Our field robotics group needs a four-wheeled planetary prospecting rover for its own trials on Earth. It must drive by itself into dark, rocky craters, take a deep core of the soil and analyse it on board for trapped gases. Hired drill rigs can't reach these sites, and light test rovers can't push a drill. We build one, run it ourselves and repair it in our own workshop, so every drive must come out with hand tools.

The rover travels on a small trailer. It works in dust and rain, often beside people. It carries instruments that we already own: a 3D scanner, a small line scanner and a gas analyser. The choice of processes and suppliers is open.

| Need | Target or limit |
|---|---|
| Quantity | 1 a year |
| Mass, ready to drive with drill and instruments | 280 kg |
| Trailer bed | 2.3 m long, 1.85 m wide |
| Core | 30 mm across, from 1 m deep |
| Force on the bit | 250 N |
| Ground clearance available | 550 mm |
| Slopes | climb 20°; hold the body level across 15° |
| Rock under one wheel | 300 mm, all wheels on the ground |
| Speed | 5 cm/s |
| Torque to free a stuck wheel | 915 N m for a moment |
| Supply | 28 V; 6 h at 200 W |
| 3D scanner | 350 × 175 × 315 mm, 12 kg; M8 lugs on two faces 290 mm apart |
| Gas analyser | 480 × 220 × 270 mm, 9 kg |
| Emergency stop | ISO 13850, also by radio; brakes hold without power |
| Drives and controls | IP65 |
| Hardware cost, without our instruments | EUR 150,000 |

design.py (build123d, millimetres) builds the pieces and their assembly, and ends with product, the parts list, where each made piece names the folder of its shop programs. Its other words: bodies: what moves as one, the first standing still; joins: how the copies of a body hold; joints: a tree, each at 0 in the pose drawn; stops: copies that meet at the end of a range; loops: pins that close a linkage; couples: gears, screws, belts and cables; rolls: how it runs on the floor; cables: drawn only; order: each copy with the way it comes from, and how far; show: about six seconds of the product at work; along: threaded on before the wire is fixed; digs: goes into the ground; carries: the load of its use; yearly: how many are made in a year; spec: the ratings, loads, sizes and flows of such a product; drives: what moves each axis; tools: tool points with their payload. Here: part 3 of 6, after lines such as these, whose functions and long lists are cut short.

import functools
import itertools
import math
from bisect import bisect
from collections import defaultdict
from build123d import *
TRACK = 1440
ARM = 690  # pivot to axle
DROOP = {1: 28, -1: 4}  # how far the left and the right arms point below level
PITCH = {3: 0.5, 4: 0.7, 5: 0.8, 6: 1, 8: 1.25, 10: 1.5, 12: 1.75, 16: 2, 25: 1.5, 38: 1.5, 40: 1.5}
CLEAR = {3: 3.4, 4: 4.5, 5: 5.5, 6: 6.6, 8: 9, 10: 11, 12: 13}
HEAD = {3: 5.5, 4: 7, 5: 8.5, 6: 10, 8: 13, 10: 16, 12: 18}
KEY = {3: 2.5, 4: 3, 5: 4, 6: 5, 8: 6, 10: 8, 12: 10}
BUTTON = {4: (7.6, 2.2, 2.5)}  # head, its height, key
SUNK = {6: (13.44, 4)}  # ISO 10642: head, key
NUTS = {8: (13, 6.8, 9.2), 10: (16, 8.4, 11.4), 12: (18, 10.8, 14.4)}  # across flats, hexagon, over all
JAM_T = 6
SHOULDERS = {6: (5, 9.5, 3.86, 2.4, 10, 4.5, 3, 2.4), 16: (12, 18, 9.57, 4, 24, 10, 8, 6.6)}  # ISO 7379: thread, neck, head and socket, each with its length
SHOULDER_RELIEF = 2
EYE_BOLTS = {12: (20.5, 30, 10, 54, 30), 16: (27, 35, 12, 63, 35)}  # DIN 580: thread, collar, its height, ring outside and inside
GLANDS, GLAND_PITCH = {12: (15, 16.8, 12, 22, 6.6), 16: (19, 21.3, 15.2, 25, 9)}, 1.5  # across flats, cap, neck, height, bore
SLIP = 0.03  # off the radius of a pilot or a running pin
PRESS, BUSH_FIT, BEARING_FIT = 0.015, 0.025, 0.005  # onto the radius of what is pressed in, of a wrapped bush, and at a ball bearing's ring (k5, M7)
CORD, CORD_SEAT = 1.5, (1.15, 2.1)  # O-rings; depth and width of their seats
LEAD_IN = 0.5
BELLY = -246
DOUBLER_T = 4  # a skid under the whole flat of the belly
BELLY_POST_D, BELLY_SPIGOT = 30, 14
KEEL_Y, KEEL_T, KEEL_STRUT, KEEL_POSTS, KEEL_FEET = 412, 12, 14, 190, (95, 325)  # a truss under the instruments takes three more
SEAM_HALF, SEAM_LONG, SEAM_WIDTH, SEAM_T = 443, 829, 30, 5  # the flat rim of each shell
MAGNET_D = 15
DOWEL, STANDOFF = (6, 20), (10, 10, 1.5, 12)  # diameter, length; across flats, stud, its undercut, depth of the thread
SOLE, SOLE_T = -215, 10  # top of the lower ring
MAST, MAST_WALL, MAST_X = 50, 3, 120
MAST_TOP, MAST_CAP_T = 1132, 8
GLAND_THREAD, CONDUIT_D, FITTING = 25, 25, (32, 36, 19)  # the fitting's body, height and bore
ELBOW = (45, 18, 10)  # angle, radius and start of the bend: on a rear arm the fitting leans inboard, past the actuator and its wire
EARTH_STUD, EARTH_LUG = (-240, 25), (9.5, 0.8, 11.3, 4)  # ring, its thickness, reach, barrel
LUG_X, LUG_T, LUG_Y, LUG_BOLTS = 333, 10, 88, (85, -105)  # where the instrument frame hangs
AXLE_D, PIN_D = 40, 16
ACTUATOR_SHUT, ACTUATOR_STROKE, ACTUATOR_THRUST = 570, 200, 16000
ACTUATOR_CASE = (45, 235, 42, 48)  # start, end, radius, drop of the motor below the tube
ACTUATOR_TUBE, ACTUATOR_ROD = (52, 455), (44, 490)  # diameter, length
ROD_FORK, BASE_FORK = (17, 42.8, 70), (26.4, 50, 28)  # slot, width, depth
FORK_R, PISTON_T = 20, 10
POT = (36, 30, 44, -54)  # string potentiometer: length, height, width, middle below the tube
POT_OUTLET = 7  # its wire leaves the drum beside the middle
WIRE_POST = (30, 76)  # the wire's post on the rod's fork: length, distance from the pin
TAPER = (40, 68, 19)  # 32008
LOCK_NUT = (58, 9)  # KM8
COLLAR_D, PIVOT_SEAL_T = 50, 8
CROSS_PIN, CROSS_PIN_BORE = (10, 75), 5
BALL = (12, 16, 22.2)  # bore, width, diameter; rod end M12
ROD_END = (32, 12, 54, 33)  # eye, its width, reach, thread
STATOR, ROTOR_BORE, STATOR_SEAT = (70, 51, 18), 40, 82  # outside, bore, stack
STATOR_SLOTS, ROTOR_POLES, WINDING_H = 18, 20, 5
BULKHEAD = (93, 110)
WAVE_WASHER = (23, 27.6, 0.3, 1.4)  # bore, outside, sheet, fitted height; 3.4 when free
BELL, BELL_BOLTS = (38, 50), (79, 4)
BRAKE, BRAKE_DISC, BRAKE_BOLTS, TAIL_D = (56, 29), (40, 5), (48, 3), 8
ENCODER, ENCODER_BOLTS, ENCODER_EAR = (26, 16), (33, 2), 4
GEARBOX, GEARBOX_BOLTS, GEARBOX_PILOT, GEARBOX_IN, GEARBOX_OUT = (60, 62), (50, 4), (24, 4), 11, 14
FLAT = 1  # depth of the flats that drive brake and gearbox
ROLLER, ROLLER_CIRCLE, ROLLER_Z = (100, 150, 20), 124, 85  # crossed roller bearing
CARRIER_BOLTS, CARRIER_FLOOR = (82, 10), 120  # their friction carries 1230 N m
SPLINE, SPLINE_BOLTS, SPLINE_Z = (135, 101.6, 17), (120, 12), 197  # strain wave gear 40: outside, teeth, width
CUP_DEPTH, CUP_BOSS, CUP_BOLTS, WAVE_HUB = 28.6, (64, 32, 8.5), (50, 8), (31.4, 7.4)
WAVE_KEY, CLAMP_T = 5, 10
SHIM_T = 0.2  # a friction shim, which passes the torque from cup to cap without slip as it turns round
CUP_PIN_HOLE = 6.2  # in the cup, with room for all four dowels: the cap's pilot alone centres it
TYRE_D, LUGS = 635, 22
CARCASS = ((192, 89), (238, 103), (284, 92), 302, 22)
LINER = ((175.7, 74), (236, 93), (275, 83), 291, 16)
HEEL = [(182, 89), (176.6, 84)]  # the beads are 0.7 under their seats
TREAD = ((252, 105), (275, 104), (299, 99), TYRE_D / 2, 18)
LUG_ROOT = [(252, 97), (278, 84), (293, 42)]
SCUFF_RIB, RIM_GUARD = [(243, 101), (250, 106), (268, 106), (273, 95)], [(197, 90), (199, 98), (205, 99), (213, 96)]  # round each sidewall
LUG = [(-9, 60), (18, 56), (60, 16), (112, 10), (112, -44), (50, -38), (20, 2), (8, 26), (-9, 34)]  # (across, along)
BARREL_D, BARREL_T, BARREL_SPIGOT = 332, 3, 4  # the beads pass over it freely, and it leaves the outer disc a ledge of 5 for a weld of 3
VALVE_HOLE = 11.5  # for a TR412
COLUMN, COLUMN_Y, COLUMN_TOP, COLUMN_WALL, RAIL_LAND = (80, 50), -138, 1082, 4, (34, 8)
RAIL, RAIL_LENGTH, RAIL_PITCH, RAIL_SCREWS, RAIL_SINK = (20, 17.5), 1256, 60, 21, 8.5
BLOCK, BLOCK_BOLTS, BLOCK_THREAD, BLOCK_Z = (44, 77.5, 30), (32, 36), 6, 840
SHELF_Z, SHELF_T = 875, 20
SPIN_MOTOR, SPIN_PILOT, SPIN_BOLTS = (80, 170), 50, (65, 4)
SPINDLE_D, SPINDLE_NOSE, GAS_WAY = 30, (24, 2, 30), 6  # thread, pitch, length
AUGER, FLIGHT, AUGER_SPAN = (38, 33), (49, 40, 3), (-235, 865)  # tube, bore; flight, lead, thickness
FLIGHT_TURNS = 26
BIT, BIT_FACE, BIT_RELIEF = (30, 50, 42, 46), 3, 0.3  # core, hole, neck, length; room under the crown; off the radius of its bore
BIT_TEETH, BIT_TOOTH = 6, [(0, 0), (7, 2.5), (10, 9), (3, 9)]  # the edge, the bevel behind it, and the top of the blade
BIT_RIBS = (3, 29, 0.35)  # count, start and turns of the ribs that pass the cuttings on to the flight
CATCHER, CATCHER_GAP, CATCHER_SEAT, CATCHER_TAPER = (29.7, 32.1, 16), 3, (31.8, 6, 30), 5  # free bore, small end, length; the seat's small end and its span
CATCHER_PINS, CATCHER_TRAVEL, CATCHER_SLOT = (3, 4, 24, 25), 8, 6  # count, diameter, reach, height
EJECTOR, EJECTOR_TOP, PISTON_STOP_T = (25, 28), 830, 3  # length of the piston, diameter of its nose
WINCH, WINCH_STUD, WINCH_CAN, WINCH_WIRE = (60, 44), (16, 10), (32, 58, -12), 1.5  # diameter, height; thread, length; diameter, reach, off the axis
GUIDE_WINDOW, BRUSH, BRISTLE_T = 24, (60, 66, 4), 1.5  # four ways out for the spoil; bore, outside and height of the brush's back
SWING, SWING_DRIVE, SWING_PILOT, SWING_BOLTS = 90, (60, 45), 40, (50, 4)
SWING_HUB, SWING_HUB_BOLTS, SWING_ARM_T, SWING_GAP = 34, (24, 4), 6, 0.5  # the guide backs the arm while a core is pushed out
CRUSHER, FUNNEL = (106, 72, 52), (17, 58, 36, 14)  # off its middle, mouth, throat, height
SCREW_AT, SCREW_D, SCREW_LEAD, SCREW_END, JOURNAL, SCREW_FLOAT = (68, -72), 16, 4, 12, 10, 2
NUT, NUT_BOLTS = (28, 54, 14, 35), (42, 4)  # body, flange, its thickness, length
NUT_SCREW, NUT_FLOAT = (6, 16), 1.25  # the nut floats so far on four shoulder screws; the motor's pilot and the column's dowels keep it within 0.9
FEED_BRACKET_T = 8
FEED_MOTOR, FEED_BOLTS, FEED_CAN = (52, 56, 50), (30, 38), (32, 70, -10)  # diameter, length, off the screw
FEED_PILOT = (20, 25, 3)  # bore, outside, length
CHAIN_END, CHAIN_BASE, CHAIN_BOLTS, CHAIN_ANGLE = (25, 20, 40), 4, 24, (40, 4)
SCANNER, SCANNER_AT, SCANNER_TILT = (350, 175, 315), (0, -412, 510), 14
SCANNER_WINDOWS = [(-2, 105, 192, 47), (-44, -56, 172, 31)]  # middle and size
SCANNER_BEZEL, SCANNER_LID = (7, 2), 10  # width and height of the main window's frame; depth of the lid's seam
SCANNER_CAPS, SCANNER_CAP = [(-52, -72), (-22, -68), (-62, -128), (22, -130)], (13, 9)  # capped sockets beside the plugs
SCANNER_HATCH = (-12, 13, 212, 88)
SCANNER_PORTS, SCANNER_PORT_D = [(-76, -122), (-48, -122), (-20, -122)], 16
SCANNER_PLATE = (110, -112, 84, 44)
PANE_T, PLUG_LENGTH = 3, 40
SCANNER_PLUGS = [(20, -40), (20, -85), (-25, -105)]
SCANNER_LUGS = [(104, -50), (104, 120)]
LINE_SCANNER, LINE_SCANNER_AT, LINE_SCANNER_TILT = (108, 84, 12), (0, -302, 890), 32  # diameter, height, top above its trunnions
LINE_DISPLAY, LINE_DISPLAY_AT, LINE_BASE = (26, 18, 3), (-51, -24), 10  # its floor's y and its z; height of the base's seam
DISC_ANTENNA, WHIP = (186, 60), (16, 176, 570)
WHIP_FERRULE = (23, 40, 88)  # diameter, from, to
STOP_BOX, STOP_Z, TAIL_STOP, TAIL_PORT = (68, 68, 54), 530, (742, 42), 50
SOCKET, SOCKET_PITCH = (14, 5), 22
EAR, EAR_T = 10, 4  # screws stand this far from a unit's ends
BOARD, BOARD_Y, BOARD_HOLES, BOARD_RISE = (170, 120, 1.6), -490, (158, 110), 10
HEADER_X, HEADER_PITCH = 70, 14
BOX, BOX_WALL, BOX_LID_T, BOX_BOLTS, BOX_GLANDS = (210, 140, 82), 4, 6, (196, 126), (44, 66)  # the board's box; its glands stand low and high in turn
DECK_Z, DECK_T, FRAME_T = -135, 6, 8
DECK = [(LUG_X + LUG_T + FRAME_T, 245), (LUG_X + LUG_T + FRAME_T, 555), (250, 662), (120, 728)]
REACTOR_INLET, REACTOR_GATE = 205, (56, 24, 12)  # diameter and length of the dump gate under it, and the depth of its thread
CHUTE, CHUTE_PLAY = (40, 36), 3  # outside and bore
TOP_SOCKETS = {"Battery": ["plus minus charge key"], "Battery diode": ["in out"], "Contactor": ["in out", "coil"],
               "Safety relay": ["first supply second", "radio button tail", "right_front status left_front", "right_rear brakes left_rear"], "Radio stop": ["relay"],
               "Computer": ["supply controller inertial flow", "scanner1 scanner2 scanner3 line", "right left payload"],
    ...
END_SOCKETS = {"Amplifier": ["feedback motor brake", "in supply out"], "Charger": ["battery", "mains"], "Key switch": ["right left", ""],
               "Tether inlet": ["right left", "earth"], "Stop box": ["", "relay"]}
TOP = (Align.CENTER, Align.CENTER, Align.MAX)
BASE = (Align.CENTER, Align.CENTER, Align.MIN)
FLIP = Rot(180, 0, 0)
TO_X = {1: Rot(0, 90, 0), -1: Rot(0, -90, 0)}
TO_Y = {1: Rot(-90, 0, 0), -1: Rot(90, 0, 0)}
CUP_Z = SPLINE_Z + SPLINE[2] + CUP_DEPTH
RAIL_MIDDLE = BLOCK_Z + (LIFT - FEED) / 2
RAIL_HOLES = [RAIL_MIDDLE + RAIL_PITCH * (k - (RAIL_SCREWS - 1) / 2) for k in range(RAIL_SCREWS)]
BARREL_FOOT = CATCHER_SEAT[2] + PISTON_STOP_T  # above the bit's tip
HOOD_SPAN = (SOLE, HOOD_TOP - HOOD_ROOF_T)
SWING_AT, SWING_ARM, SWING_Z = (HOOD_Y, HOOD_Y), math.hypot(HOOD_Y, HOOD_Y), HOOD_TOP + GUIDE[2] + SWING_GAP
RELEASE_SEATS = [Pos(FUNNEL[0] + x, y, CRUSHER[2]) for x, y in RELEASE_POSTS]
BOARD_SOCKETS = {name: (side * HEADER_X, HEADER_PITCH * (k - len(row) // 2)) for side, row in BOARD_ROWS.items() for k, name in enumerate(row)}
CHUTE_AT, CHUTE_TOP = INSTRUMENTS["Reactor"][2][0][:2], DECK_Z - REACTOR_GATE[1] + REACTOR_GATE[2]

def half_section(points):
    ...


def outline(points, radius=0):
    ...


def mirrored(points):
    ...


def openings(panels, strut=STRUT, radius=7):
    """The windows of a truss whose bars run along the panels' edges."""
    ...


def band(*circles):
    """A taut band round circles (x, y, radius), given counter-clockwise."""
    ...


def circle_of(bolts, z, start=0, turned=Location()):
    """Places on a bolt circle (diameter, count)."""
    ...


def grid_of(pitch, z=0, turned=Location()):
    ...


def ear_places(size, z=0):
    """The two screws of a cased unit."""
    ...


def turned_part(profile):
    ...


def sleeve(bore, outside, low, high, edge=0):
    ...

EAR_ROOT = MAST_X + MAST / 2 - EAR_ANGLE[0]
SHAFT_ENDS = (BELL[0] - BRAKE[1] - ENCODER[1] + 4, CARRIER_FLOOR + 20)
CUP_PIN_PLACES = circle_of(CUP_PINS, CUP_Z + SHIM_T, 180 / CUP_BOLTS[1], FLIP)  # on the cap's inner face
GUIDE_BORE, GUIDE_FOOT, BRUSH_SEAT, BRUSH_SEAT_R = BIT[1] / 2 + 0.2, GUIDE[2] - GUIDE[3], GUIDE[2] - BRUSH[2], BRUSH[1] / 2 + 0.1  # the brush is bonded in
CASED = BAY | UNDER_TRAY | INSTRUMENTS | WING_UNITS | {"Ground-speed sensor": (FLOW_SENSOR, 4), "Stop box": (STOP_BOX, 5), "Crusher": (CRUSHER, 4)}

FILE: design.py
def make_instrument_frame():
    front, tail, upper, lower = LUG_Y - 18, DECK[1][1], *LUG_BOLTS
    with BuildPart() as frame:
        with BuildSketch():
            add(outline([(front, DECK_Z), (tail, DECK_Z), (tail, DECK_Z + 26), (LUG_Y + 14, upper + 16), (front, upper + 16)]))
            a, b, c, d, e = (LUG_Y + 6, lower - 2), (LUG_Y + 6, upper + 2), (250, DECK_Z + 10), (300, -4), (tail - 20, DECK_Z + 10)
            add(openings([[a, c, b], [b, c, d], [c, e, d]]), mode=Mode.SUBTRACT)
            with Locations(*[(LUG_Y, z) for z in LUG_BOLTS]):
                Circle(CLEAR[10] / 2, mode=Mode.SUBTRACT)
        extrude(amount=FRAME_T)
    return frame.part

def make_deck_keel():
    """A truss under the deck, which is its upper chord; it takes the skid's rear posts."""
    foot, (inner, outer), top = SOLE - SOLE_T, KEEL_FEET, DECK_Z - DECK_T
    low, end = foot + KEEL_STRUT / 2, KEEL_POSTS + BELLY_POST_D / 2
    valleys = [[(a, top), (b, low), (c, top), (b, 2 * top - low)] for a, b, c in ((-outer, -KEEL_POSTS, -inner), (-inner, 0, inner), (inner, KEEL_POSTS, outer))]
    with BuildPart() as keel:
        with BuildSketch():
            add(outline(mirrored([(end, foot), (end, low), (outer + KEEL_STRUT, top)])))
            add(openings(valleys, KEEL_STRUT, 16), mode=Mode.SUBTRACT)
            add(openings([[(0, low), (side * KEEL_POSTS, low), (side * inner, top)] for side in (-1, 1)], KEEL_STRUT), mode=Mode.SUBTRACT)
        extrude(amount=KEEL_T / 2, both=True)
        with Locations(*[Pos(k * KEEL_POSTS, foot) * TO_Y[-1] for k in (-1, 0, 1)]):
            Hole(6 / 2, 2 * KEEL_STRUT)
    return keel.part


CHUTE_FOOT = BELLY - DOUBLER_T + 1
CHUTE_SECTION = [(CHUTE[1] / 2, CHUTE_FOOT), (CHUTE[0] / 2, CHUTE_FOOT, 1), (CHUTE[0] / 2, CHUTE_TOP, 1), (CHUTE[1] / 2, CHUTE_TOP)]


def make_sample_chute():
    """Screws into the reactor's gate, and leads each spent charge out through the belly once the rover stands again."""
    return turned_part(CHUTE_SECTION)


# ==== Standard parts ====

def socketed(section, key, top, depth):
    with BuildPart() as screw:
        revolve(section, Axis.Z)
        with BuildSketch(Plane.XY.offset(top)):
            RegularPolygon(key / 2, 6, major_radius=False)
        extrude(amount=-depth, mode=Mode.SUBTRACT)
    return screw.part


def shank(d, length):
    return [(0, -length), (d / 2, -length, min(0.6, 0.12 * d)), (d / 2, 0)]


def make_cap_screw(d, length):
    return socketed(half_section([*shank(d, length), (HEAD[d] / 2, 0), (HEAD[d] / 2, d, 0.09 * d), (0, d)]), KEY[d], d, 0.55 * d)


def make_button_screw(d, length):
    head, high, key = BUTTON[d]
    with BuildSketch(Plane.XZ) as section:
        with BuildLine():
            Polyline((0.2 * head, high), (0, high), (0, -length), (0.4 * d, -length), (d / 2, 0.1 * d - length), (d / 2, 0), (head / 2, 0), (head / 2, 0.15 * high))
            RadiusArc((0.2 * head, high), (head / 2, 0.15 * high), 0.7 * head)
        make_face()
    return socketed(section.sketch, key, high, 0.55 * high)


def make_sunk_screw(d, length):
    head, key = SUNK[d]
    return socketed(half_section([*shank(d, length)[:2], (d / 2, (d - head) / 2), (head / 2, 0), (0, 0)]), key, 0, 0.4 * d)


def make_cross_pin():
    """Free, it measures 10.4 across, so it springs against its holes. Its coils are drawn as one tube"""
    return turned_part(sleeve(CROSS_PIN_BORE, CROSS_PIN[0] + 2 * BUSH_FIT, 0, CROSS_PIN[1], LEAD_IN))


def make_dowel(d, length):
    return turned_part([(0, 0), (d / 2, 0, 0.1 * d), (d / 2, length, 0.1 * d), (0, length)])


def make_hardened_dowel(d, length):
    """ISO 8734; the end with the lead of 15 degrees lies on z = 0, and goes in first."""
    lead = 0.2 * d
    return turned_part([(0, 0), (d / 2 - lead * math.tan(math.radians(15)), 0), (d / 2, lead), (d / 2, length, 0.08 * d), (0, length)])


def make_standoff(length):
    flats, stud, undercut, depth = STANDOFF
    with BuildPart() as standoff:
        Cylinder(0.59 * flats, length, align=BASE)
        chamfer(standoff.edges().filter_by(GeomType.CIRCLE), 0.08 * flats)
        with BuildSketch():
            RegularPolygon(flats / 2, 6, major_radius=False, rotation=30)
        extrude(amount=length, mode=Mode.INTERSECT)
        root = 6 / 2 - 0.65 * PITCH[6]
        revolve(half_section([*shank(6, stud)[:2], (6 / 2, -undercut), (root, -undercut), (root, 0), (0, 0)]), Axis.Z)
        with Locations((0, 0, length)):
            Hole(6 / 2, depth)
    return standoff.part


def make_wave_washer():
    bore, outside, sheet, high = WAVE_WASHER
    turns, wave = [math.radians(10 * k) for k in range(36)], (high - sheet) / 2
    rims = [Edge.make_spline([(d / 2 * math.cos(a), d / 2 * math.sin(a), wave + wave * math.cos(3 * a)) for a in turns], periodic=True) for d in (bore, outside)]
    with BuildPart() as washer:
        extrude(Face.make_surface_from_curves(*rims), sheet, dir=(0, 0, 1))
    return washer.part


def make_shoulder_screw(d, length):
    """The shoulder stands on the origin, and the thread runs down from it."""
    thread, tip, neck, neck_length, head, high, key, socket = SHOULDERS[d]
    relief, top = length - SHOULDER_RELIEF, length + high
    return socketed(half_section([(0, -tip), (thread / 2, -tip, 0.6 * PITCH[thread]), (thread / 2, -neck_length), (neck / 2, -neck_length), (neck / 2, 0),
                                  (d / 2, 0, 0.03 * d), (d / 2, relief), (0.47 * d, relief), (0.47 * d, length),
                                  (head / 2, length), (head / 2, top, 0.04 * head), (0, top)]), key, top, socket)


def nut(d, flats, hexagon, high):
    with BuildPart() as part:
        with BuildSketch():
            RegularPolygon(flats / 2, 6, major_radius=False)
        extrude(amount=high)
        edge, collar = 0.06 * flats, [(0.47 * flats, hexagon), (0.4 * flats, high)] * (high > hexagon)
        revolve(half_section([(d / 2, 0), (flats / 2, 0), (0.6 * flats, edge), (0.6 * flats, hexagon - edge), (flats / 2, hexagon), *collar, (d / 2, high)]), Axis.Z, mode=Mode.INTERSECT)
    return part.part


def make_lock_nut(d):
    return nut(d, *NUTS[d])


def make_jam_nut():
    return nut(BALL[0], NUTS[12][0], JAM_T, JAM_T)


def make_ring(bore, outside, high):
    """A washer, a spacer or one ring of a ball bearing."""
    return turned_part(sleeve(bore, outside, 0, high))


def make_magnet():
    return turned_part([(0, 0), (MAGNET_D / 2, 0, 0.15), (MAGNET_D / 2, SEAM_T, 0.15), (0, SEAM_T)])


def make_flanged_bush(bore, wall, length, flange):
    """The flange lies on z = 0, the body below."""
    r = bore / 2
    return turned_part([(r + 0.02, wall - length), (r + wall + BUSH_FIT, wall - length, 0.3), (r + wall + BUSH_FIT, 0), (flange / 2, 0), (flange / 2, wall), (r + 0.02, wall, 0.3)])


def make_shaft_seal(bore, outside, width):
    r, rim, mid = bore / 2, outside / 2, (bore + outside) / 4
    return turned_part([(rim, 0, 0.4), (rim, width, 0.4), (rim - 2, width), (rim - 2, 2), (mid - 1, 2), (r + 2.5, width - 2), (r + 1, width - 1), (r, width - 2.5), (r + 1, 0)])


def make_end_cover():
    return turned_part([(0, 0), (TAPER[1] / 2, 0, 0.4), (TAPER[1] / 2, PIVOT_SEAL_T, 0.4), (TAPER[1] / 2 - 2, PIVOT_SEAL_T), (TAPER[1] / 2 - 2, 2), (0, 2)])


def make_taper_cup():
    return turned_part([(28.2, 0), (TAPER[1] / 2, 0, 1), (TAPER[1] / 2, 14.5), (31.8, 14.5)])


def make_taper_cone():
    """The inner ring, with its row of rollers drawn as one cone"""
    return turned_part([(TAPER[0] / 2, 0), (23.5, 0), (23.5, 2.5), (28.78, 2.5), (31.76, 14.5), (27.5, 15.5), (27.5, TAPER[2]), (TAPER[0] / 2, TAPER[2], 1)])


def make_slotted_nut():
    with BuildPart() as part:
        revolve(half_section([(AXLE_D / 2, 0), (25, 0), (LOCK_NUT[0] / 2, 2.3), (LOCK_NUT[0] / 2, LOCK_NUT[1], 0.5), (AXLE_D / 2, LOCK_NUT[1])]), Axis.Z)
        with PolarLocations(LOCK_NUT[0] / 2, 4):
            Box(5, 6, 3 * LOCK_NUT[1], mode=Mode.SUBTRACT)
    return part.part


def make_eye_bolt(d):
    length, collar, high, outer, inner = EYE_BOLTS[d]
    with BuildPart() as bolt:
        revolve(half_section([*shank(d, length), (collar / 2, 0), (collar / 2, 0.3 * high), (0.35 * collar, high), (0, high)]), Axis.Z)
        with Locations(Pos(0, 0, outer / 2 + 0.5) * TO_Y[1] * Rot(0, 0, 90)):
            Torus((outer + inner) / 4, (outer - inner) / 4)
    return bolt.part


ELBOW_TURN = Pos(ELBOW[1], 0, ELBOW[2]) * Rot(0, ELBOW[0], 0) * Pos(-ELBOW[1], 0, -ELBOW[2])


def make_conduit_fitting(elbow=False):
    (d, high, bore), (angle, radius, start) = FITTING, ELBOW
    with BuildPart() as fitting:
        revolve(half_section([(bore / 2, -10), (GLAND_THREAD / 2, -10, 0.6), (GLAND_THREAD / 2, 0), (d / 2, 0), (d / 2, start), (bore / 2, start)]), Axis.Z)
        if elbow:
            with BuildSketch(Plane.XY.offset(start)):
                Circle(d / 2 - 2)
                Circle(bore / 2, mode=Mode.SUBTRACT)
            revolve(axis=Axis((radius, 0, start), (0, 1, 0)), revolution_arc=angle)
        with Locations(ELBOW_TURN if elbow else Location()):
            add(turned_part([(bore / 2, start), (d / 2, start), (d / 2, high, 2), (CONDUIT_D / 2 + 0.5, high), (CONDUIT_D / 2 + 0.5, start + 2), (bore / 2, start + 2)]))
        with BuildSketch():
            RegularPolygon(d / 2 + 0.5, 6, major_radius=False)
            Circle(bore / 2, mode=Mode.SUBTRACT)
        extrude(amount=8)
    return fitting.part


def make_cable_gland(d):
    flats, cap, neck, high, bore = GLANDS[d]
    with BuildPart() as gland:
        revolve(half_section([(bore / 2, -8), (d / 2, -8), (d / 2, 3.5), (flats / 2 - 2, 3.5), (flats / 2 - 2, 5.5), (cap / 2, 5.5), (cap / 2, high - 6), (cap / 2 - 0.5, high - 5),
                              (neck / 2, high), (bore / 2, high)]), Axis.Z)
        with BuildSketch():
            RegularPolygon(flats / 2, 6, major_radius=False)
            Circle(bore / 2, mode=Mode.SUBTRACT)
        extrude(amount=3.5)
    return gland.part


def make_o_ring(bore, cord=CORD):
    with BuildPart() as ring:
        Torus((bore + cord) / 2, cord / 2)
    return ring.part


def make_earth_lug():
    ring, thickness, reach, barrel = EARTH_LUG
    with BuildPart() as lug:
        with BuildSketch():
            Circle(ring / 2)
            Rectangle(reach - 4, 0.85 * barrel, align=(Align.MIN, Align.CENTER))
            Circle(5.3 / 2, mode=Mode.SUBTRACT)
        extrude(amount=thickness)
        with BuildSketch(Plane.YZ.offset(reach)):
            with Locations((0, barrel / 2 + 0.1)):
                Circle(barrel / 2)
                Circle(barrel / 2 - thickness, mode=Mode.SUBTRACT)
        extrude(amount=-4.8)
    return lug.part


def make_rod_end():
    eye, width, reach, thread = ROD_END
    with BuildPart() as body:
        with Locations(TO_Y[1]):
            Cylinder(eye / 2, width)
        fillet(body.edges().filter_by(GeomType.CIRCLE), 1.5)
        revolve(half_section([(0, -reach), (BALL[0] / 2, -reach, 1), (BALL[0] / 2, thread - reach), (7, 2.5 - eye / 2), (0, 2.5 - eye / 2)]), Axis.Z)
        Sphere(BALL[2] / 2 + 0.03, mode=Mode.SUBTRACT)
    return body.part


def make_rod_end_ball():
    with BuildPart() as ball:
        Sphere(BALL[2] / 2)
        Box(2 * BALL[2], 2 * BALL[2], BALL[1], mode=Mode.INTERSECT)
        Hole(BALL[0] / 2)
    return ball.part


def make_slot_nut():
    with BuildPart() as part:
        Box(22, 13.5, 6.4, align=TOP)
        chamfer(part.edges().filter_by(Axis.X).group_by(Axis.Z)[0], 2.4)
        Box(22, 7.8, 1.2, align=BASE)
        Hole(8 / 2)
    return part.part


# ==== Bought units of the wheel drives, drawn in the drive's own frame ====

def flatted(d, low, high):
    """A shaft end with its flat, for the bores that it drives."""
    with BuildPart() as bar:
        with Locations((0, 0, low)):
            Cylinder(d / 2, high - low, align=BASE)
        split(bisect_by=Plane.YZ.offset(d / 2 - FLAT + 0.02), keep=Keep.BOTTOM)
    return bar.part


STACK_Z = STATOR_SEAT - STATOR[2]


def make_motor_stack():
    with BuildPart() as stack:
        revolve(half_section(sleeve(STATOR[1], STATOR[0], STACK_Z, STATOR_SEAT)), Axis.Z)
        with PolarLocations(STATOR[1] / 2, STATOR_SLOTS):
            Box(2.4, 1.2, 2 * BULKHEAD[0], mode=Mode.SUBTRACT)
    return stack.part


def make_motor_winding():
    """The coils' heads at one end of the stack."""
    with BuildPart() as winding:
        revolve(half_section([(STATOR[1] / 2 + 1.3, 0), (STATOR[0] / 2 - 2, 0), (STATOR[0] / 2 - 2, WINDING_H, 1.5), (STATOR[1] / 2 + 1.3, WINDING_H, 1.5)]), Axis.Z)
        with Locations((0, 0, 1.5)), PolarLocations(STATOR[0] / 2 - 5, STATOR_SLOTS):
            Box(10, 1, WINDING_H, align=BASE, mode=Mode.SUBTRACT)
    return winding.part


def make_hall_board():
    with BuildPart() as board:
        revolve(half_section(sleeve(STATOR[1] + 1, STATOR[0] - 6, STACK_Z - WINDING_H - 1.2, STACK_Z - WINDING_H)), Axis.Z)
        split(bisect_by=Plane.YZ, keep=Keep.BOTTOM)
    return board.part


def make_motor_rotor():
    with BuildPart() as rotor:
        revolve(half_section(sleeve(ROTOR_BORE, STATOR[1] - 1.2, STACK_Z - 2, STATOR_SEAT + 2)), Axis.Z)
        with PolarLocations(STATOR[1] / 2 - 0.6, ROTOR_POLES):
            Box(5.4, 0.5, 2 * BULKHEAD[0], mode=Mode.SUBTRACT)
    return rotor.part


BRAKE_BACK = BELL[0] - BRAKE[1]


def make_brake_body():
    with BuildPart() as body:
        revolve(half_section(sleeve(15, BRAKE[0], BRAKE_BACK, BELL[0] - BRAKE_DISC[1] - 0.15, LEAD_IN)), Axis.Z)
        with Locations(*circle_of(BRAKE_BOLTS, BELL[0])):
            Cylinder(5.5 / 2, BRAKE_DISC[1] + 1, align=TOP)
            Hole(3.2 / 2)
        with Locations(*circle_of(ENCODER_BOLTS, BRAKE_BACK, 90, FLIP)):
            Hole(3 / 2, 8)
    return body.part


def make_brake_rotor():
    with BuildPart() as rotor:
        with Locations((0, 0, BELL[0] - 0.05)):
            Cylinder(BRAKE_DISC[0] / 2, BRAKE_DISC[1], align=TOP)
            Cylinder(7, 10, align=TOP)
        add(flatted(TAIL_D, 0, BELL[0]), mode=Mode.SUBTRACT)
    return rotor.part


def make_encoder_housing():
    with BuildPart() as housing:
        with BuildSketch(Plane.XY.offset(BRAKE_BACK)):
            SlotCenterToCenter(ENCODER_BOLTS[0], 8, rotation=90)
        extrude(amount=-ENCODER_EAR)
        with Locations((0, 0, BRAKE_BACK)):
            Cylinder(ENCODER[0] / 2, ENCODER[1], align=TOP)
            Cylinder(ENCODER[0] / 2 - 1.5, ENCODER[1] - 2, align=TOP, mode=Mode.SUBTRACT)
        with Locations(*circle_of(ENCODER_BOLTS, BRAKE_BACK, 90)):
            Hole(CLEAR[3] / 2)
    return housing.part


def make_encoder_disc():
    with BuildPart() as disc:
        with Locations((0, 0, BRAKE_BACK - 1)):
            Cylinder(6, 9, align=TOP)
            Cylinder(ENCODER[0] / 2 - 2, 1, align=TOP)
        add(flatted(TAIL_D, -BELL[0], BELL[0]), mode=Mode.SUBTRACT)
    return disc.part


GEARBOX_MID, GEARBOX_END = CARRIER_FLOOR + GEARBOX[1] / 2, CARRIER_FLOOR + GEARBOX[1]
SPLINE_END = SPLINE_Z + SPLINE[2]


def make_gearbox_housing():
    pilot, tip = GEARBOX_PILOT[0] / 2, CARRIER_FLOOR - GEARBOX_PILOT[1]
    with BuildPart() as housing:
        revolve(half_section([(10.05, tip), (pilot, tip, LEAD_IN), (pilot, CARRIER_FLOOR), (GEARBOX[0] / 2, CARRIER_FLOOR, LEAD_IN), (GEARBOX[0] / 2, GEARBOX_END, 1),
                              (10.05, GEARBOX_END), (10.05, GEARBOX_MID + 12), (19, GEARBOX_MID + 12), (19, GEARBOX_MID - 8), (10.05, GEARBOX_MID - 8)]), Axis.Z)
        with Locations(*circle_of(GEARBOX_BOLTS, CARRIER_FLOOR, 45, FLIP)):
            Hole(5 / 2, 12)
    return housing.part


def make_gearbox_input():
    with BuildPart() as sun:
        revolve(half_section([(0, CARRIER_FLOOR + 1), (10, CARRIER_FLOOR + 1), (10, GEARBOX_MID - 7.9), (13, GEARBOX_MID - 7.9), (13, GEARBOX_MID), (0, GEARBOX_MID)]), Axis.Z)
        add(flatted(GEARBOX_IN, CARRIER_FLOOR, SHAFT_ENDS[1] + 2), mode=Mode.SUBTRACT)
    return sun.part


def make_gearbox_output():
    shoulder = SPLINE_Z - WAVE_HUB[1]
    with BuildPart() as carrier:
        revolve(half_section([(0, GEARBOX_MID + 0.1), (18, GEARBOX_MID + 0.1), (18, GEARBOX_MID + 11.9), (10, GEARBOX_MID + 11.9), (10, shoulder),
                              (GEARBOX_OUT / 2, shoulder), (GEARBOX_OUT / 2, SPLINE_END - 0.5, LEAD_IN), (0, SPLINE_END - 0.5)]), Axis.Z)
        with Locations((GEARBOX_OUT / 2 - 0.5, 0, shoulder + 2)):
            Box(5, WAVE_KEY, 16, align=BASE)
        with Locations((0, 0, SPLINE_END - 0.5)):
            Hole(6 / 2, 17)
    return carrier.part


def make_circular_spline():
    with BuildPart() as ring:
        revolve(half_section(sleeve(SPLINE[1] + 0.2, SPLINE[0], SPLINE_Z, SPLINE_END, 1)), Axis.Z)  # its fine teeth are drawn smooth
        with Locations(*circle_of(SPLINE_BOLTS, SPLINE_END)):
            Hole(CLEAR[6] / 2)
    return ring.part


def make_flexspline():
    r, t, boss = SPLINE[1] / 2 - 0.35, 1.2, CUP_BOSS[0] / 2
    with BuildPart() as cup:
        revolve(half_section([(CUP_BOSS[1] / 2, CUP_Z), (boss, CUP_Z), (boss, CUP_Z - 0.6), (r - 0.6, CUP_Z - 0.6, 4), (r - 0.6, SPLINE_END + t), (r, SPLINE_END), (r, SPLINE_Z), (r - 0.6 - t, SPLINE_Z),
                              (r - 0.6 - t, CUP_Z - 0.6 - t, 3.4), (boss, CUP_Z - 0.6 - t), (boss, CUP_Z - CUP_BOSS[2]), (CUP_BOSS[1] / 2, CUP_Z - CUP_BOSS[2])]), Axis.Z)
        with Locations(*circle_of(CUP_BOLTS, CUP_Z)):
            Hole(CLEAR[6] / 2)
        with Locations(*CUP_PIN_PLACES):  # the gear is ordered with these, reamed H7
            Hole(CUP_PIN_HOLE / 2)
    return cup.part


def make_friction_shim():
    with BuildPart() as shim:
        revolve(half_section(sleeve(CUP_BOSS[1] + 0.2, CUP_BOSS[0], CUP_Z, CUP_Z + SHIM_T)), Axis.Z)
        with Locations(*circle_of(CUP_BOLTS, CUP_Z)):
            Hole(CLEAR[6] / 2)
        with Locations(*CUP_PIN_PLACES):
            Hole(CLEAR[6] / 2)
    return shim.part


def make_wave_generator():
    hub, balls = SPLINE_Z - WAVE_HUB[1], 0.41 * SPLINE[1]
    with BuildPart() as plug:
        revolve(half_section([(GEARBOX_OUT / 2, hub), (WAVE_HUB[0] / 2, hub, LEAD_IN), (WAVE_HUB[0] / 2, SPLINE_Z + 0.3), (balls - 3, SPLINE_Z + 0.3), (balls - 3, SPLINE_Z + 4), (balls + 3, SPLINE_Z + 4),
                              (balls + 3, SPLINE_Z + 0.3), (0.475 * SPLINE[1], SPLINE_Z + 0.3), (0.475 * SPLINE[1], SPLINE_END, LEAD_IN), (GEARBOX_OUT / 2, SPLINE_END)]), Axis.Z)
        with Locations((GEARBOX_OUT / 2 - 0.2, 0, hub)):
            Box(5, WAVE_KEY, 2 * SPLINE[2], align=BASE, mode=Mode.SUBTRACT)
    return plug.part


def roller_track(way):
    """The V in which the crossed rollers run, from z = 0 up; the rollers are drawn as a ridge on the inner ring"""
    r, mid = ROLLER_CIRCLE / 2 + 0.1 * way, ROLLER[2] / 2
    return [(r, 0), (r, mid - 5.4), (r + 5.4, mid), (r, mid + 5.4), (r, ROLLER[2])]


def make_roller_outer_ring():
    return turned_part([*roller_track(1), (ROLLER[1] / 2, ROLLER[2], 1), (ROLLER[1] / 2, 0, 1)])


def make_roller_inner_ring():
    return turned_part([*roller_track(-1), (ROLLER[0] / 2, ROLLER[2], 1), (ROLLER[0] / 2, 0, 1)])


def crowned(foot, side, top, crown, shoulder):
    """A line of arcs from one foot over the crown to the other, in the XZ plane."""
    with BuildLine(Plane.XZ) as line:
        for way in (-1, 1):
            ThreePointArc(*[(r, way * w) for r, w in (foot, side, top)])
        ThreePointArc((top[0], -top[1]), (crown, 0), top)
        fillet(line.vertices().sort_by(Axis.X)[-2:], shoulder)
    return line.wire()


def make_tyre():
    def across(*points):
        return Wire.make_polygon([(r, 0, w) for r, w in points], close=False).edges()

    root = [TREAD[0], *LUG_ROOT]
    beads = [edge for way in (-1, 1) for edge in across(*[(r, way * w) for r, w in (CARCASS[0], *HEEL, LINER[0])])]
    tread, lugs = Face(Wire([*crowned(*TREAD).edges(), *across(*root, *((r, -w) for r, w in root[::-1]))])), []
    for way in (-1, 1):
        with BuildPart() as lug:
            revolve(tread, Axis.Z, 40)
            extrude(Rot(0, 0, 20) * Plane.YZ.location * outline([(along, way * over) for over, along in LUG]), TYRE_D, mode=Mode.INTERSECT)
        lugs.append(lug.part)
    with BuildPart() as tyre:
        revolve(Face(Wire([*crowned(*CARCASS).edges(), *crowned(*LINER).edges(), *beads])), Axis.Z)
        for rib, way in itertools.product((SCUFF_RIB, RIM_GUARD), (-1, 1)):
            revolve(half_section([(r, way * w) for r, w in rib]), Axis.Z)
        add([lugs[k % 2].rotate(Axis.Z, 180 * k / LUGS - 20, transform=True) for k in range(2 * LUGS)])
    return tyre.part


def make_tyre_valve():
    """Pulled in from the tyre's side; its rubber neck is squeezed in the hole."""
    neck = VALVE_HOLE / 2 + 0.3
    return turned_part([(1.5, -BARREL_T - 4), (8, -BARREL_T - 4, 1.5), (8, -BARREL_T), (neck, -BARREL_T), (neck, 0.2), (neck + 0.6, 0.6), (4, 12), (4.6, 12), (4.6, 22, 1), (0, 22), (0, 12), (1.5, 12)])


# ==== Linear actuators: X from the base pin to the rod's pin, Y up ====

ROD_TAIL = ACTUATOR_SHUT - ACTUATOR_ROD[1]
POT_PLACE = Pos(ACTUATOR_CASE[1], POT[3]) * TO_X[1]
POT_BOLTS = [Pos(way * (POT[2] / 2 - 6), 0, POT[0]) for way in (-1, 1)]
POT_HOLES = [POT_PLACE * Pos(bolt.position.X, 0) for bolt in POT_BOLTS]
WIRE_SEAT = Pos(-WIRE_POST[1], -FORK_R, -(ROD_FORK[0] + ROD_FORK[1]) / 4) * TO_Y[-1]  # under one cheek, so that the post passes beside the rocker post


def make_actuator_case():
    start, end, radius, drop = ACTUATOR_CASE
    slot, width, depth = BASE_FORK
    with BuildPart() as case:
        with BuildSketch(Plane.ZY.offset(-start)):
            add(band((0, 0, ACTUATOR_TUBE[0] / 2 + 6), (0, -drop, radius)))
        extrude(amount=start - end)
        fillet(case.edges().group_by(Axis.X)[0] + case.edges().group_by(Axis.X)[-1], 4)
        with BuildSketch():
            add(band((0, 0, FORK_R), (start, 0, FORK_R + 2)))
        extrude(amount=width / 2, both=True)
        Box(2 * depth, 4 * FORK_R, slot, mode=Mode.SUBTRACT)
        Hole(PIN_D / 2)
        with Locations(Pos(end, 0) * TO_X[1]):
            Cylinder(ACTUATOR_TUBE[0] / 2, ACTUATOR_TUBE[1] - end, align=BASE)
        with Locations(Pos(ROD_TAIL, 0) * TO_X[1]):  # the screw's nut runs here, between two stops
            Cylinder(ACTUATOR_ROD[0] / 2 + 2, ACTUATOR_STROKE + PISTON_T, align=BASE, mode=Mode.SUBTRACT)
            Cylinder(ACTUATOR_ROD[0] / 2 + 0.05, ACTUATOR_TUBE[1], align=BASE, mode=Mode.SUBTRACT)
        with Locations(*POT_HOLES):
            Hole(4 / 2, 12)
    return case.part


def make_actuator_rod():
    slot, width, depth = ROD_FORK
    d, length = ACTUATOR_ROD
    with BuildPart() as rod:
        with Locations(Pos(-length, 0) * TO_X[1]):
            Cylinder(d / 2, length - depth - 10, align=BASE)
            Cylinder(d / 2 + 1.9, PISTON_T, align=BASE)
        with BuildSketch():
            Circle(FORK_R)
            Rectangle(depth + 12, 2 * FORK_R, align=(Align.MAX, Align.CENTER))
        extrude(amount=width / 2, both=True)
        Box(2 * depth, 4 * FORK_R, slot, mode=Mode.SUBTRACT)
        Hole(PIN_D / 2 + 0.02)
        with Locations(WIRE_SEAT):
            Hole(6 / 2, STANDOFF[3])
    return rod.part


def make_string_pot():
    with BuildPart() as pot:
        Box(POT[2], POT[1], POT[0], align=BASE)
        fillet(pot.edges().filter_by(Axis.Z), 4)
        with Locations((POT_OUTLET, 0, POT[0])):
            Cylinder(4, 6, align=BASE)
        with Locations(*POT_BOLTS):
            Hole(CLEAR[4] / 2)
    return pot.part


# ==== Bought units of the drill ====

def rail_section(play):
    half = RAIL[0] / 2 + play
    return outline(mirrored([(half, 0), (half, 6), (half - 2.7, 9), (half - 2.7, 12), (half, 14.5), (half, RAIL[1] + play)]))


def make_guide_rail():
    """Along z, its underside on y = 0."""
    with BuildPart() as rail:
        extrude(Pos(0, 0, RAIL_MIDDLE) * rail_section(0), RAIL_LENGTH / 2, both=True)
        with Locations(*[Pos(0, RAIL[1], z) * TO_Y[1] for z in RAIL_HOLES]):
            CounterBoreHole(3, 4.75, RAIL_SINK)
    return rail.part


def make_guide_carriage():
    with BuildPart() as block:
        with Locations((0, BLOCK[2], 0)):
            Box(BLOCK[0], BLOCK[2] - 4.6, BLOCK[1], align=(Align.CENTER, Align.MAX, Align.CENTER))
        chamfer(block.edges().filter_by(Axis.Z), 1)
        extrude(rail_section(0.04), BLOCK[1], both=True, mode=Mode.SUBTRACT)
        with Locations(*[Pos(0, BLOCK[2]) * TO_Y[1] * bolt for bolt in grid_of(BLOCK_BOLTS)]):
            Hole(5 / 2, BLOCK_THREAD)
    return block.part


SPIN_SOCKET = Pos(3 - SPIN_MOTOR[0] / 2, 0, SPIN_MOTOR[1] - 20) * TO_X[-1]
WINCH_PORTS = {name: Pos(-WINCH[0] / 2, 0, WINCH[1] / 2 + way * SOCKET_PITCH / 2) * TO_X[-1] for name, way in (("ejector", 1), ("winch", -1))}
SPINDLE_END = AUGER_SPAN[1] - SHELF_Z - SHELF_T


def spindle_section(play):
    """The hollow spindle inside the gear motor, from the pilot up to the rotary union."""
    r, top = SPINDLE_D / 2 + play, SPIN_MOTOR[1] - 20 + play
    return [(r, 20 - play), (r + 3, 20 - play), (r + 3, 30 + play), (6 + play, 30 + play), (6 + play, top), (GAS_WAY / 2, top)]


def make_spin_motor():
    d, length = SPIN_MOTOR
    with BuildPart() as motor:
        revolve(half_section([*spindle_section(0.05), (GAS_WAY / 2, length), (d / 2 - 3, length, 4), (d / 2 - 3, 75), (d / 2, 75, 1), (d / 2, 0, LEAD_IN),
                              (SPIN_PILOT / 2 - SLIP, 0), (SPIN_PILOT / 2 - SLIP, -4, LEAD_IN), (SPINDLE_D / 2 + 0.05, -4)]), Axis.Z)
        with Locations(SPIN_SOCKET):
            Cylinder(SOCKET[0] / 2, 2 * SOCKET[1])
        with Locations((0, 0, length)):
            Hole(WINCH_STUD[0] / 2, WINCH_STUD[1] + 2)
        with Locations(*circle_of(SPIN_BOLTS, 0, 0, FLIP)):
            Hole(6 / 2, 14)
    return motor.part


def make_spin_shaft():
    d, _, length = SPINDLE_NOSE
    return turned_part([*spindle_section(0), (GAS_WAY / 2, SPINDLE_END - length), (d / 2, SPINDLE_END - length, 1.5), (d / 2, SPINDLE_END), (SPINDLE_D / 2, SPINDLE_END)])


def make_ejector_winch():
    """A sealed drum with a worm gear, on the rotary union. Its wire runs down the gas way to a swivel in the piston, and lets it out only as fast as the crusher takes the core."""
    (d, high), (stud, length), (can, reach, off) = WINCH, WINCH_STUD, WINCH_CAN
    with BuildPart() as winch:
        revolve(half_section([(GAS_WAY / 2, -length), (stud / 2, -length, 1), (stud / 2, 0), (d / 2, 0, 1), (d / 2, high, 3), (0, high), (0, high / 2), (GAS_WAY / 2, high / 2)]), Axis.Z)
        with Locations(Pos(off, GAS_WAY, high / 2) * TO_Y[1]):
            Cylinder(can / 2, reach - GAS_WAY, align=BASE)
        with Locations(*WINCH_PORTS.values()):
            Cylinder(SOCKET[0] / 2, 2 * SOCKET[1])
    return winch.part


def make_core_barrel():
    """It screws onto the spindle, up to the shoulder, and drilling tightens it, as it does the bit."""
    low, high = AUGER_SPAN[0] + BARREL_FOOT, AUGER_SPAN[1]
    return turned_part([(AUGER[1] / 2, low), (AUGER[0] / 2, low, 0.6), (AUGER[0] / 2, high, 1), (SPINDLE_NOSE[0] / 2, high), (SPINDLE_NOSE[0] / 2, EJECTOR_TOP), (AUGER[1] / 2, EJECTOR_TOP)])


def flight(root, start, turns):
    d, lead, thickness = FLIGHT
    with BuildPart() as strip:
        with BuildLine() as path:
            Helix(lead, turns * lead, root / 2, (0, 0, start))
        sweep(half_section(sleeve(root, d, start, start + thickness)), path.line, is_frenet=True)
    return strip.part


def make_auger_flight():
    return flight(AUGER[0], AUGER_SPAN[0] + BIT[3] + 1, FLIGHT_TURNS)


def tapered(d, length):
    """The radius of the catcher's cone, so far above that diameter."""
    return d / 2 + length * math.tan(math.radians(CATCHER_TAPER))


CATCHER_PIN_PLACES = circle_of((0, CATCHER_PINS[0]), CATCHER_PINS[3], 60, TO_X[1])


def make_core_bit():
    """Six bevelled carbide teeth cut the hole and the core. The cuttings pass under the crown and between the blades, up the neck and its ribs to the flight."""
    (core, hole, neck, length), (seat, low, high), blade = BIT, CATCHER_SEAT, BIT_TOOTH[-1][1]
    with BuildPart() as bit:
        with BuildPart(mode=Mode.PRIVATE) as tooth:
            revolve(half_section([(core / 2, 0), (hole / 2, 0), (hole / 2, blade, 1), (neck / 2 - 1, blade), (neck / 2 - 1, low - 1), (core / 2, low - 1)]), Axis.Z)
            extrude(Plane.YZ.location * outline(BIT_TOOTH), hole, mode=Mode.INTERSECT)
        revolve(half_section([(core / 2 + BIT_RELIEF, BIT_FACE), (neck / 2, BIT_FACE), (neck / 2, length), (AUGER[0] / 2, length), (AUGER[0] / 2, high),
                              (tapered(seat, high - low), high), (seat / 2, low), (core / 2 + BIT_RELIEF, low)]), Axis.Z)
        with PolarLocations(0, BIT_TEETH):
            add(tooth.part)
        with PolarLocations(0, BIT_RIBS[0], 10):
            add(flight(neck - 1, BIT_RIBS[1] - 0.5, BIT_RIBS[2]))
        with BuildSketch(*[Plane(pin) for pin in CATCHER_PIN_PLACES]):
            with Locations((CATCHER_TRAVEL / 2, 0)):
                SlotCenterToCenter(CATCHER_TRAVEL, CATCHER_SLOT)
        extrude(amount=hole, mode=Mode.SUBTRACT)
    return bit.part


def make_core_catcher():
    """A split spring ring, drawn free and pushed up, where it can open to 30.8. As the bit is drawn back it slides down the taper and wedges the core,
    and the spindle twists that off with 11 N m. Its three pins are riveted in through the bit's slots; the teeth in its bore are left out"""
    (bore, small, length), top = CATCHER, CATCHER_SEAT[2]
    with BuildPart() as ring:
        revolve(half_section([(bore / 2, top - length, 0.6), (small / 2, top - length), (tapered(small, length), top), (bore / 2, top)]), Axis.Z)
        with Locations((bore / 2, 0)):
            Box(bore, CATCHER_GAP, BIT[3], align=BASE, mode=Mode.SUBTRACT)
        with Locations(*[pin * Pos(0, 0, CATCHER_PINS[2]) for pin in CATCHER_PIN_PLACES]):
            Cylinder(CATCHER_PINS[1] / 2, CATCHER_PINS[2] - small / 2, align=TOP)
    return ring.part


def make_piston_stop():
    """Clamped between bit and barrel: it ends the travel of the catcher from below, and of the piston from above."""
    return turned_part(sleeve(BIT[0] + 2 * BIT_RELIEF, AUGER[0] - 0.2, CATCHER_SEAT[2], BARREL_FOOT))


def make_core_ejector():
    """Gas through the spindle drives this piston down on the winch's wire, 20 mm for each charge of the crusher. A sound core runs free in the barrel;
    loose soil would lock in it beyond 240 mm, so that is taken in runs of 125. The lip seal is left out"""
    length, nose = EJECTOR
    r, shoulder = AUGER[1] / 2 - 0.05, EJECTOR_TOP - length
    return turned_part([(0, shoulder - BARREL_FOOT), (nose / 2, shoulder - BARREL_FOOT, 1), (nose / 2, shoulder), (r, shoulder), (r, EJECTOR_TOP, LEAD_IN), (0, EJECTOR_TOP)])


def make_brush_back():
    return turned_part(sleeve(*BRUSH[:2], 0, BRUSH[2], 0.3))


def make_brush_bristles():
    """Free, they reach the barrel: they sweep barrel and flight, and keep the dust under the roof. They are drawn as far as the flight's crest bends them back"""
    low = (BRUSH[2] - BRISTLE_T) / 2
    return turned_part(sleeve(2 * GUIDE_BORE, BRUSH[0], low, low + BRISTLE_T))


FEED_HUB = (-1, FEED_MOTOR[2] + 1)
SCREW_FOOT = SOLE + FEED_HUB[0] + 0.5
FEED_CAN_PLACE = Pos(FEED_MOTOR[0] / 2, FEED_CAN[2], FEED_MOTOR[2] / 2) * TO_X[1]

def make_lead_screw():
    """Its lower end is clamped in the gear motor's hub, so that drilling pulls it. Its trapezoidal thread is drawn plain"""
    low, high = SOLE + FEED_HUB[1], COLUMN_TOP - 1 - SCREW_FLOAT
    with BuildPart() as screw:
        revolve(half_section([(0, SCREW_FOOT), (SCREW_END / 2, SCREW_FOOT, LEAD_IN), (SCREW_END / 2, low), (SCREW_D / 2, low, LEAD_IN), (SCREW_D / 2, high, 1), (JOURNAL / 2, high),
                              (JOURNAL / 2, COLUMN_TOP + FEED_BRACKET_T, LEAD_IN), (0, COLUMN_TOP + FEED_BRACKET_T)]), Axis.Z)
        with Locations((SCREW_END - FLAT, 0, low)):
            Box(SCREW_END, SCREW_END, low - SCREW_FOOT, align=TOP, mode=Mode.SUBTRACT)
        with Locations(Pos(0, 0, SCREW_FOOT) * FLIP):
            Hole(6 / 2, 17)
    return screw.part


def make_lead_nut():
    body, flange, thickness, length = NUT
    with BuildPart() as part:
        revolve(half_section([(SCREW_D / 2 + 0.05, thickness - length), (body / 2, thickness - length, 1), (body / 2, 0), (flange / 2, 0), (flange / 2, thickness, LEAD_IN), (SCREW_D / 2 + 0.05, thickness)]), Axis.Z)
        with Locations(*circle_of(NUT_BOLTS, thickness, 45)):
            Hole(NUT_SCREW[0] / 2 + NUT_FLOAT)
    return part.part


def make_feed_motor():
    with BuildPart() as motor:
        Box(*FEED_MOTOR, align=BASE)
        fillet(motor.edges().filter_by(Axis.Z), 6)
        with Locations(FEED_CAN_PLACE):
            Cylinder(FEED_CAN[0] / 2, FEED_CAN[1], align=BASE)
        revolve(half_section(sleeve(FEED_PILOT[0], FEED_PILOT[1] - 2 * SLIP, -FEED_PILOT[2], 0)), Axis.Z)
        Hole(9.05)
        with Locations((0, 0, 10)):
            Cylinder(12.05, 10.2, align=BASE, mode=Mode.SUBTRACT)
        with Locations(*grid_of(FEED_BOLTS, 0, FLIP)):
            Hole(5 / 2, 12)
    return motor.part


def make_feed_hub():
    """The gear motor's hollow output, which drives the flat on the screw's end and takes its thrust."""
    low, high = FEED_HUB
    with BuildPart() as hub:
        revolve(half_section([(0, low), (9, low), (9, 10.1), (12, 10.1), (12, 20.1), (9, 20.1), (9, high), (0, high)]), Axis.Z)
        add(flatted(SCREW_END, low, high), mode=Mode.SUBTRACT)
    return hub.part


SWING_FACE = SWING_Z - HOOD_SPAN[1]


def make_swing_drive():
    (d, length), r = SWING_DRIVE, SWING_HUB / 2 + 0.05
    with BuildPart() as drive:
        revolve(half_section([(0, -length), (d / 2, -length, 2), (d / 2, 0, LEAD_IN), (SWING_PILOT / 2, 0), (SWING_PILOT / 2, 4, LEAD_IN), (r, 4),
                              (r, -13.95), (r + 3, -13.95), (r + 3, -20.05), (0, -20.05)]), Axis.Z)
        with Locations(*circle_of(SWING_BOLTS, 0)):
            Hole(4 / 2, 8)
    return drive.part


def make_swing_hub():
    r = SWING_HUB / 2
    with BuildPart() as hub:
        revolve(half_section([(0, -20), (r + 3, -20), (r + 3, -14), (r, -14), (r, SWING_FACE, LEAD_IN), (0, SWING_FACE)]), Axis.Z)
        with Locations(*circle_of(SWING_HUB_BOLTS, SWING_FACE)):
            Hole(4 / 2, 8)
    return hub.part


def make_chain_end():
    wide, high, long = CHAIN_END
    with BuildPart() as end:
        Box(wide, long, high, align=BASE)
        with Locations((0, 0, CHAIN_BASE)):
            Box(wide - 6, long, high, align=BASE, mode=Mode.SUBTRACT)
        with GridLocations(0, CHAIN_BOLTS, 1, 2):
            Hole(CLEAR[4] / 2)
    return end.part


# ==== Sensors and electronics ====

SCANNER_FRONT = Plane(Pos(0, -SCANNER[1] / 2) * TO_Y[-1])
SCANNER_LUG_PLACES = [Pos(side * (MAST_X + MAST / 2), y, z) * TO_X[side] for side in (-1, 1) for y, z in SCANNER_LUGS]
SCANNER_PLUG_PLACES = [Pos(SCANNER[0] / 2, y, z) * TO_X[1] for y, z in SCANNER_PLUGS]


def make_scanner_housing():
    with BuildPart() as housing:
        Box(*SCANNER)
        fillet(housing.edges(), 5)
        with BuildSketch(SCANNER_FRONT):  # the main window's frame
            with Locations(SCANNER_WINDOWS[0][:2]):
                RectangleRounded(*[size + 2 * SCANNER_BEZEL[0] for size in SCANNER_WINDOWS[0][2:]], 6)
        extrude(amount=SCANNER_BEZEL[1], both=True)
        with Locations(*[Pos(SCANNER[0] / 2, y, z) * TO_X[1] for y, z in SCANNER_CAPS]):
            Cylinder(SCANNER_CAP[0] / 2, SCANNER_CAP[1], align=BASE)
        with BuildSketch(SCANNER_FRONT):
            for x, z, wide, high in (*SCANNER_WINDOWS, SCANNER_HATCH, SCANNER_PLATE):
                with Locations((x, z)):
                    RectangleRounded(wide, high, 4)
            with Locations(*SCANNER_PORTS):
                Circle(SCANNER_PORT_D / 2)
        extrude(amount=PANE_T + 2, both=True, mode=Mode.SUBTRACT)
        for plane, high in ((SCANNER_FRONT.offset(-14), SCANNER[2]), (Plane.XY.offset(SCANNER[2] / 2 - SCANNER_LID), SCANNER[1])):  # the seams of its front plate and its lid
            with BuildSketch(plane):
                Rectangle(SCANNER[0] + 2, high + 2)
                RectangleRounded(SCANNER[0] - 2, high - 2, 4, mode=Mode.SUBTRACT)
            extrude(amount=1, mode=Mode.SUBTRACT)
        with BuildSketch(SCANNER_FRONT):  # its sunk screws
            with GridLocations((SCANNER[0] - 24) / 3, SCANNER[2] - 24, 4, 2):
                Circle(3.5)
            with GridLocations(SCANNER[0] - 24, (SCANNER[2] - 24) / 3, 2, 2):
                Circle(3.5)
        extrude(amount=-1.5, mode=Mode.SUBTRACT)
        with Locations(*SCANNER_LUG_PLACES):
            Box(28, 2 * (SCANNER_LUGS[0][0] - SCANNER[1] / 2) + 2, 24, align=TOP)
            Hole(8 / 2, 20)
    return housing.part


def make_scanner_pane(wide, high, thickness=PANE_T):
    with BuildPart() as pane:
        with BuildSketch():
            RectangleRounded(wide, high, 4)
        extrude(amount=thickness)
    return pane.part


def make_scanner_port():
    return turned_part([(0, 0), (SCANNER_PORT_D / 2, 0), (SCANNER_PORT_D / 2, PANE_T + 4, 1), (0, PANE_T + 4)])


def make_round_plug():
    return turned_part([(0, 0), (14, 0), (14, 3), (10, 3), (10, 8), (13, 8, 1), (13, 22, 1), (9, 22), (7, PLUG_LENGTH), (0, PLUG_LENGTH)])


LINE_DISPLAY_PLACE = Pos(0, *LINE_DISPLAY_AT) * TO_Y[-1]


def make_line_scanner_body():
    d, high, top = LINE_SCANNER
    seam = top - high + LINE_BASE
    with BuildPart() as body:
        revolve(half_section([(0, top - high), (d / 2, top - high, 5), (d / 2, seam - 1), (d / 2 - 1, seam), (d / 2, seam + 1), (d / 2, top, 2), (0, top)]), Axis.Z)
        with Locations(LINE_DISPLAY_PLACE):
            add(make_scanner_pane(*LINE_DISPLAY[:2], 2 * PANE_T), mode=Mode.SUBTRACT)
        for side in (-1, 1):
            with Locations(Pos(side * EAR_ROOT, 0) * TO_X[side]):
                Cylinder(9, 12, align=TOP)
                Hole(6 / 2, 15)
    return body.part


def make_line_scanner_head():
    d, _, top = LINE_SCANNER
    return turned_part([(0, top), (d / 2 - 16, top), (d / 2 - 10, top + 34), (d / 2 - 9, top + 34), (d / 2 - 9, top + 48, 4), (0, top + 48)])


def antenna_foot(d, high):
    return [(4, -MAST_CAP_T - 4), (8, -MAST_CAP_T - 4, 1), (8, 0), (d / 2, 0), (d / 2, high)]


def make_disc_antenna():
    d, high = DISC_ANTENNA
    with BuildPart() as antenna:
        with BuildSketch(Plane.XZ):
            with BuildLine():
                Polyline((0, high), (0, 0), (4, 0), *[p[:2] for p in antenna_foot(40, 12)], (48, 16), (68, 22), (68, 27), (d / 2, high - 22), (d / 2, high - 16))
                TangentArc((0, high), (d / 2, high - 16), tangent=(1, 0))
            make_face()
        revolve(axis=Axis.Z)
    return antenna.part


def make_whip_base():
    d, base, _ = WHIP
    ferrule, low, high = WHIP_FERRULE
    return turned_part([(0, 0), (4, 0), *antenna_foot(26, 30), (d / 2 + 1, low - 2), (d / 2 + 1, low), (ferrule / 2, low, 1), (ferrule / 2, high, 1), (d / 2 + 1, high), (d / 2 + 1, base, 1), (0, base)])


def make_whip_rod():
    d, base, length = WHIP
    return turned_part([(0, base), (d / 2, base), (d / 2, length, 3), (0, length)])


def socket_places(name):
    wide, long, high = CASED[name][0]
    rows, places = (TOP_SOCKETS | END_SOCKETS)[name], {}
    for j, row in enumerate(map(str.split, rows)):
        for k, label in enumerate(row):
            x, y, end = SOCKET_PITCH * (k - (len(row) - 1) / 2), SOCKET_PITCH * (j - (len(rows) - 1) / 2), 2 * j - 1
            places[label] = Pos(x, y, high) if name in TOP_SOCKETS else Pos(x, end * long / 2, 0.55 * high) * TO_Y[end]
    places.pop("-", None)
    return places | ({"sample": Pos(0, 1 - long / 2, REACTOR_INLET) * TO_Y[-1]} if name == "Reactor" else {})


def lugs(size, screw):
    with BuildPart() as strip:
        with BuildSketch():
            RectangleRounded(2 * EAR, size[1] + 4 * EAR - 4, 4)
        extrude(amount=EAR_T)
        with Locations(*ear_places(size, EAR_T)):
            Hole(CLEAR[screw] / 2)
    return strip.part


def make_unit(name, kind="box"):
    """A cased unit on two lugs: a "box", one with "fins", a "key", a capped "inlet" or a "funnel", or a "vessel"."""
    size, screw = CASED[name][:2]
    wide, long, high = size
    with BuildPart() as unit:
        if kind == "vessel":
            Cylinder(long / 2, high, align=BASE)
            fillet(unit.edges().sort_by(Axis.Z)[-1], long / 4)
        else:
            Box(wide, long, high, align=BASE)
            fillet(unit.edges().filter_by(Axis.Z), 4)
        with Locations(*socket_places(name).values()):
            Cylinder(SOCKET[0] / 2, SOCKET[1], align=BASE)
        if kind == "fins" and name in END_SOCKETS:
            with Locations((0, 0, high)), GridLocations(wide / 7, 0, 6, 1):
                Box(wide / 14, long, 8, mode=Mode.SUBTRACT)
        elif kind == "fins":
            with Locations((0, 0, high / 2)), GridLocations(wide, long / 9, 2, 8):
                Box(8, long / 18, high, mode=Mode.SUBTRACT)
        with Locations((0, 0, high)):
            if kind in ("key", "inlet"):
                Cylinder(wide / 2 - 5, 12, align=BASE)
            if kind == "key":
                Box(3, 20, 32, align=BASE)
        if kind == "funnel":
            off, mouth, throat, rise = FUNNEL
            with Locations((off, 0, high)):
                Cylinder(mouth / 2 + 2, rise, align=BASE)
                Cone(throat / 2, mouth / 2, rise, align=BASE, mode=Mode.SUBTRACT)
                Cylinder(throat / 2, rise, align=TOP, mode=Mode.SUBTRACT)
            with Locations(*RELEASE_SEATS):
                Hole(6 / 2, STANDOFF[3])
        add(lugs(size, screw))
        if name == "Reactor":
            gate, length, thread = REACTOR_GATE
            revolve(half_section([(CHUTE[0] / 2, -length), (gate / 2, -length, 1), (gate / 2, 0), (CHUTE[1] / 2, 0), (CHUTE[1] / 2, thread - length), (CHUTE[0] / 2, thread - length)]), Axis.Z)
    return unit.part


BOX_PORTS = {name: Pos(math.copysign(BOX[0] / 2, x), y, BOX_GLANDS[round(y / HEADER_PITCH) % 2]) * TO_X[1 if x > 0 else -1] for name, (x, y) in BOARD_SOCKETS.items()}


def make_board_box():
    wide, long, high = BOX
    with BuildPart() as box:
        with BuildSketch():
            RectangleRounded(wide, long, 7)
        extrude(amount=high)
        with BuildSketch(Plane.XY.offset(EAR_T)):
            Rectangle(wide - 2 * BOX_WALL, long - 2 * BOX_WALL)
            with Locations(*grid_of(BOX_BOLTS)):
                Circle(6, mode=Mode.SUBTRACT)
        extrude(amount=high, mode=Mode.SUBTRACT)
        add(lugs(BOX, 5))
        with Locations(*grid_of(BOARD_HOLES, BOARD_RISE)):
            Cylinder(4, BOARD_RISE, align=TOP)
            Hole(3 / 2, 8)
        with Locations(*grid_of(BOX_BOLTS, high)):
            Hole(4 / 2, 12)
        with Locations(*BOX_PORTS.values()):
            Hole(16 / 2, BOX_WALL)
    return box.part


def make_box_lid():
    """Its foamed-in gasket is left out"""
    with BuildPart() as lid:
        with BuildSketch():
            RectangleRounded(*BOX[:2], 7)
        extrude(amount=BOX_LID_T)
        with Locations(*grid_of(BOX_BOLTS)):
            Hole(CLEAR[4] / 2)
    return lid.part


def make_stop_head():
    high = STOP_BOX[2]
    return turned_part([(0, high), (15, high), (15, high + 11), (10, high + 11), (10, high + 20), (20, high + 24), (20, high + 36, 3), (0, high + 39)])


# ==== Where each copy goes, on which body, and in which step ====

SIDES, ENDS = {1: "left", -1: "right"}, {-1: "front", 1: "rear"}
AXLE_DROP = {side: ARM * math.sin(math.radians(droop)) for side, droop in DROOP.items()}
LEAN = math.atan2(AXLE_DROP[1] - AXLE_DROP[-1], TRACK)
TREAD_REACH = max(p.X * math.cos(LEAN) + p.Z * math.sin(LEAN) for p in crowned(*TREAD).positions([k / 400 for k in range(401)]))
STANCE = Pos(0, 0, (AXLE_DROP[1] + AXLE_DROP[-1]) / 2 * math.cos(LEAN) + TREAD_REACH) * Rot(0, -math.degrees(LEAN), 0)
HERE, UP, DOWN, AHEAD, BEHIND = Location(), (0, 0, 1), (0, 0, -1), (0, -1, 0), (0, 1, 0)
PLACES, BODIES = defaultdict(list), defaultdict(list, frame=[])
ORDER, JOINS, JOINTS, LOOPS, COUPLES, STOPS, DRIVES, WHEELS, CABLES = ([] for _ in range(9))


def spot(frame, *point):
    return [round(c, 4) for c in (STANCE * frame * Pos(*point or (0, 0, 0))).position]


def toward(frame, way=UP):
    return [round(c, 6) for c in (STANCE * frame * Pos(*way)).position - (STANCE * frame).position]
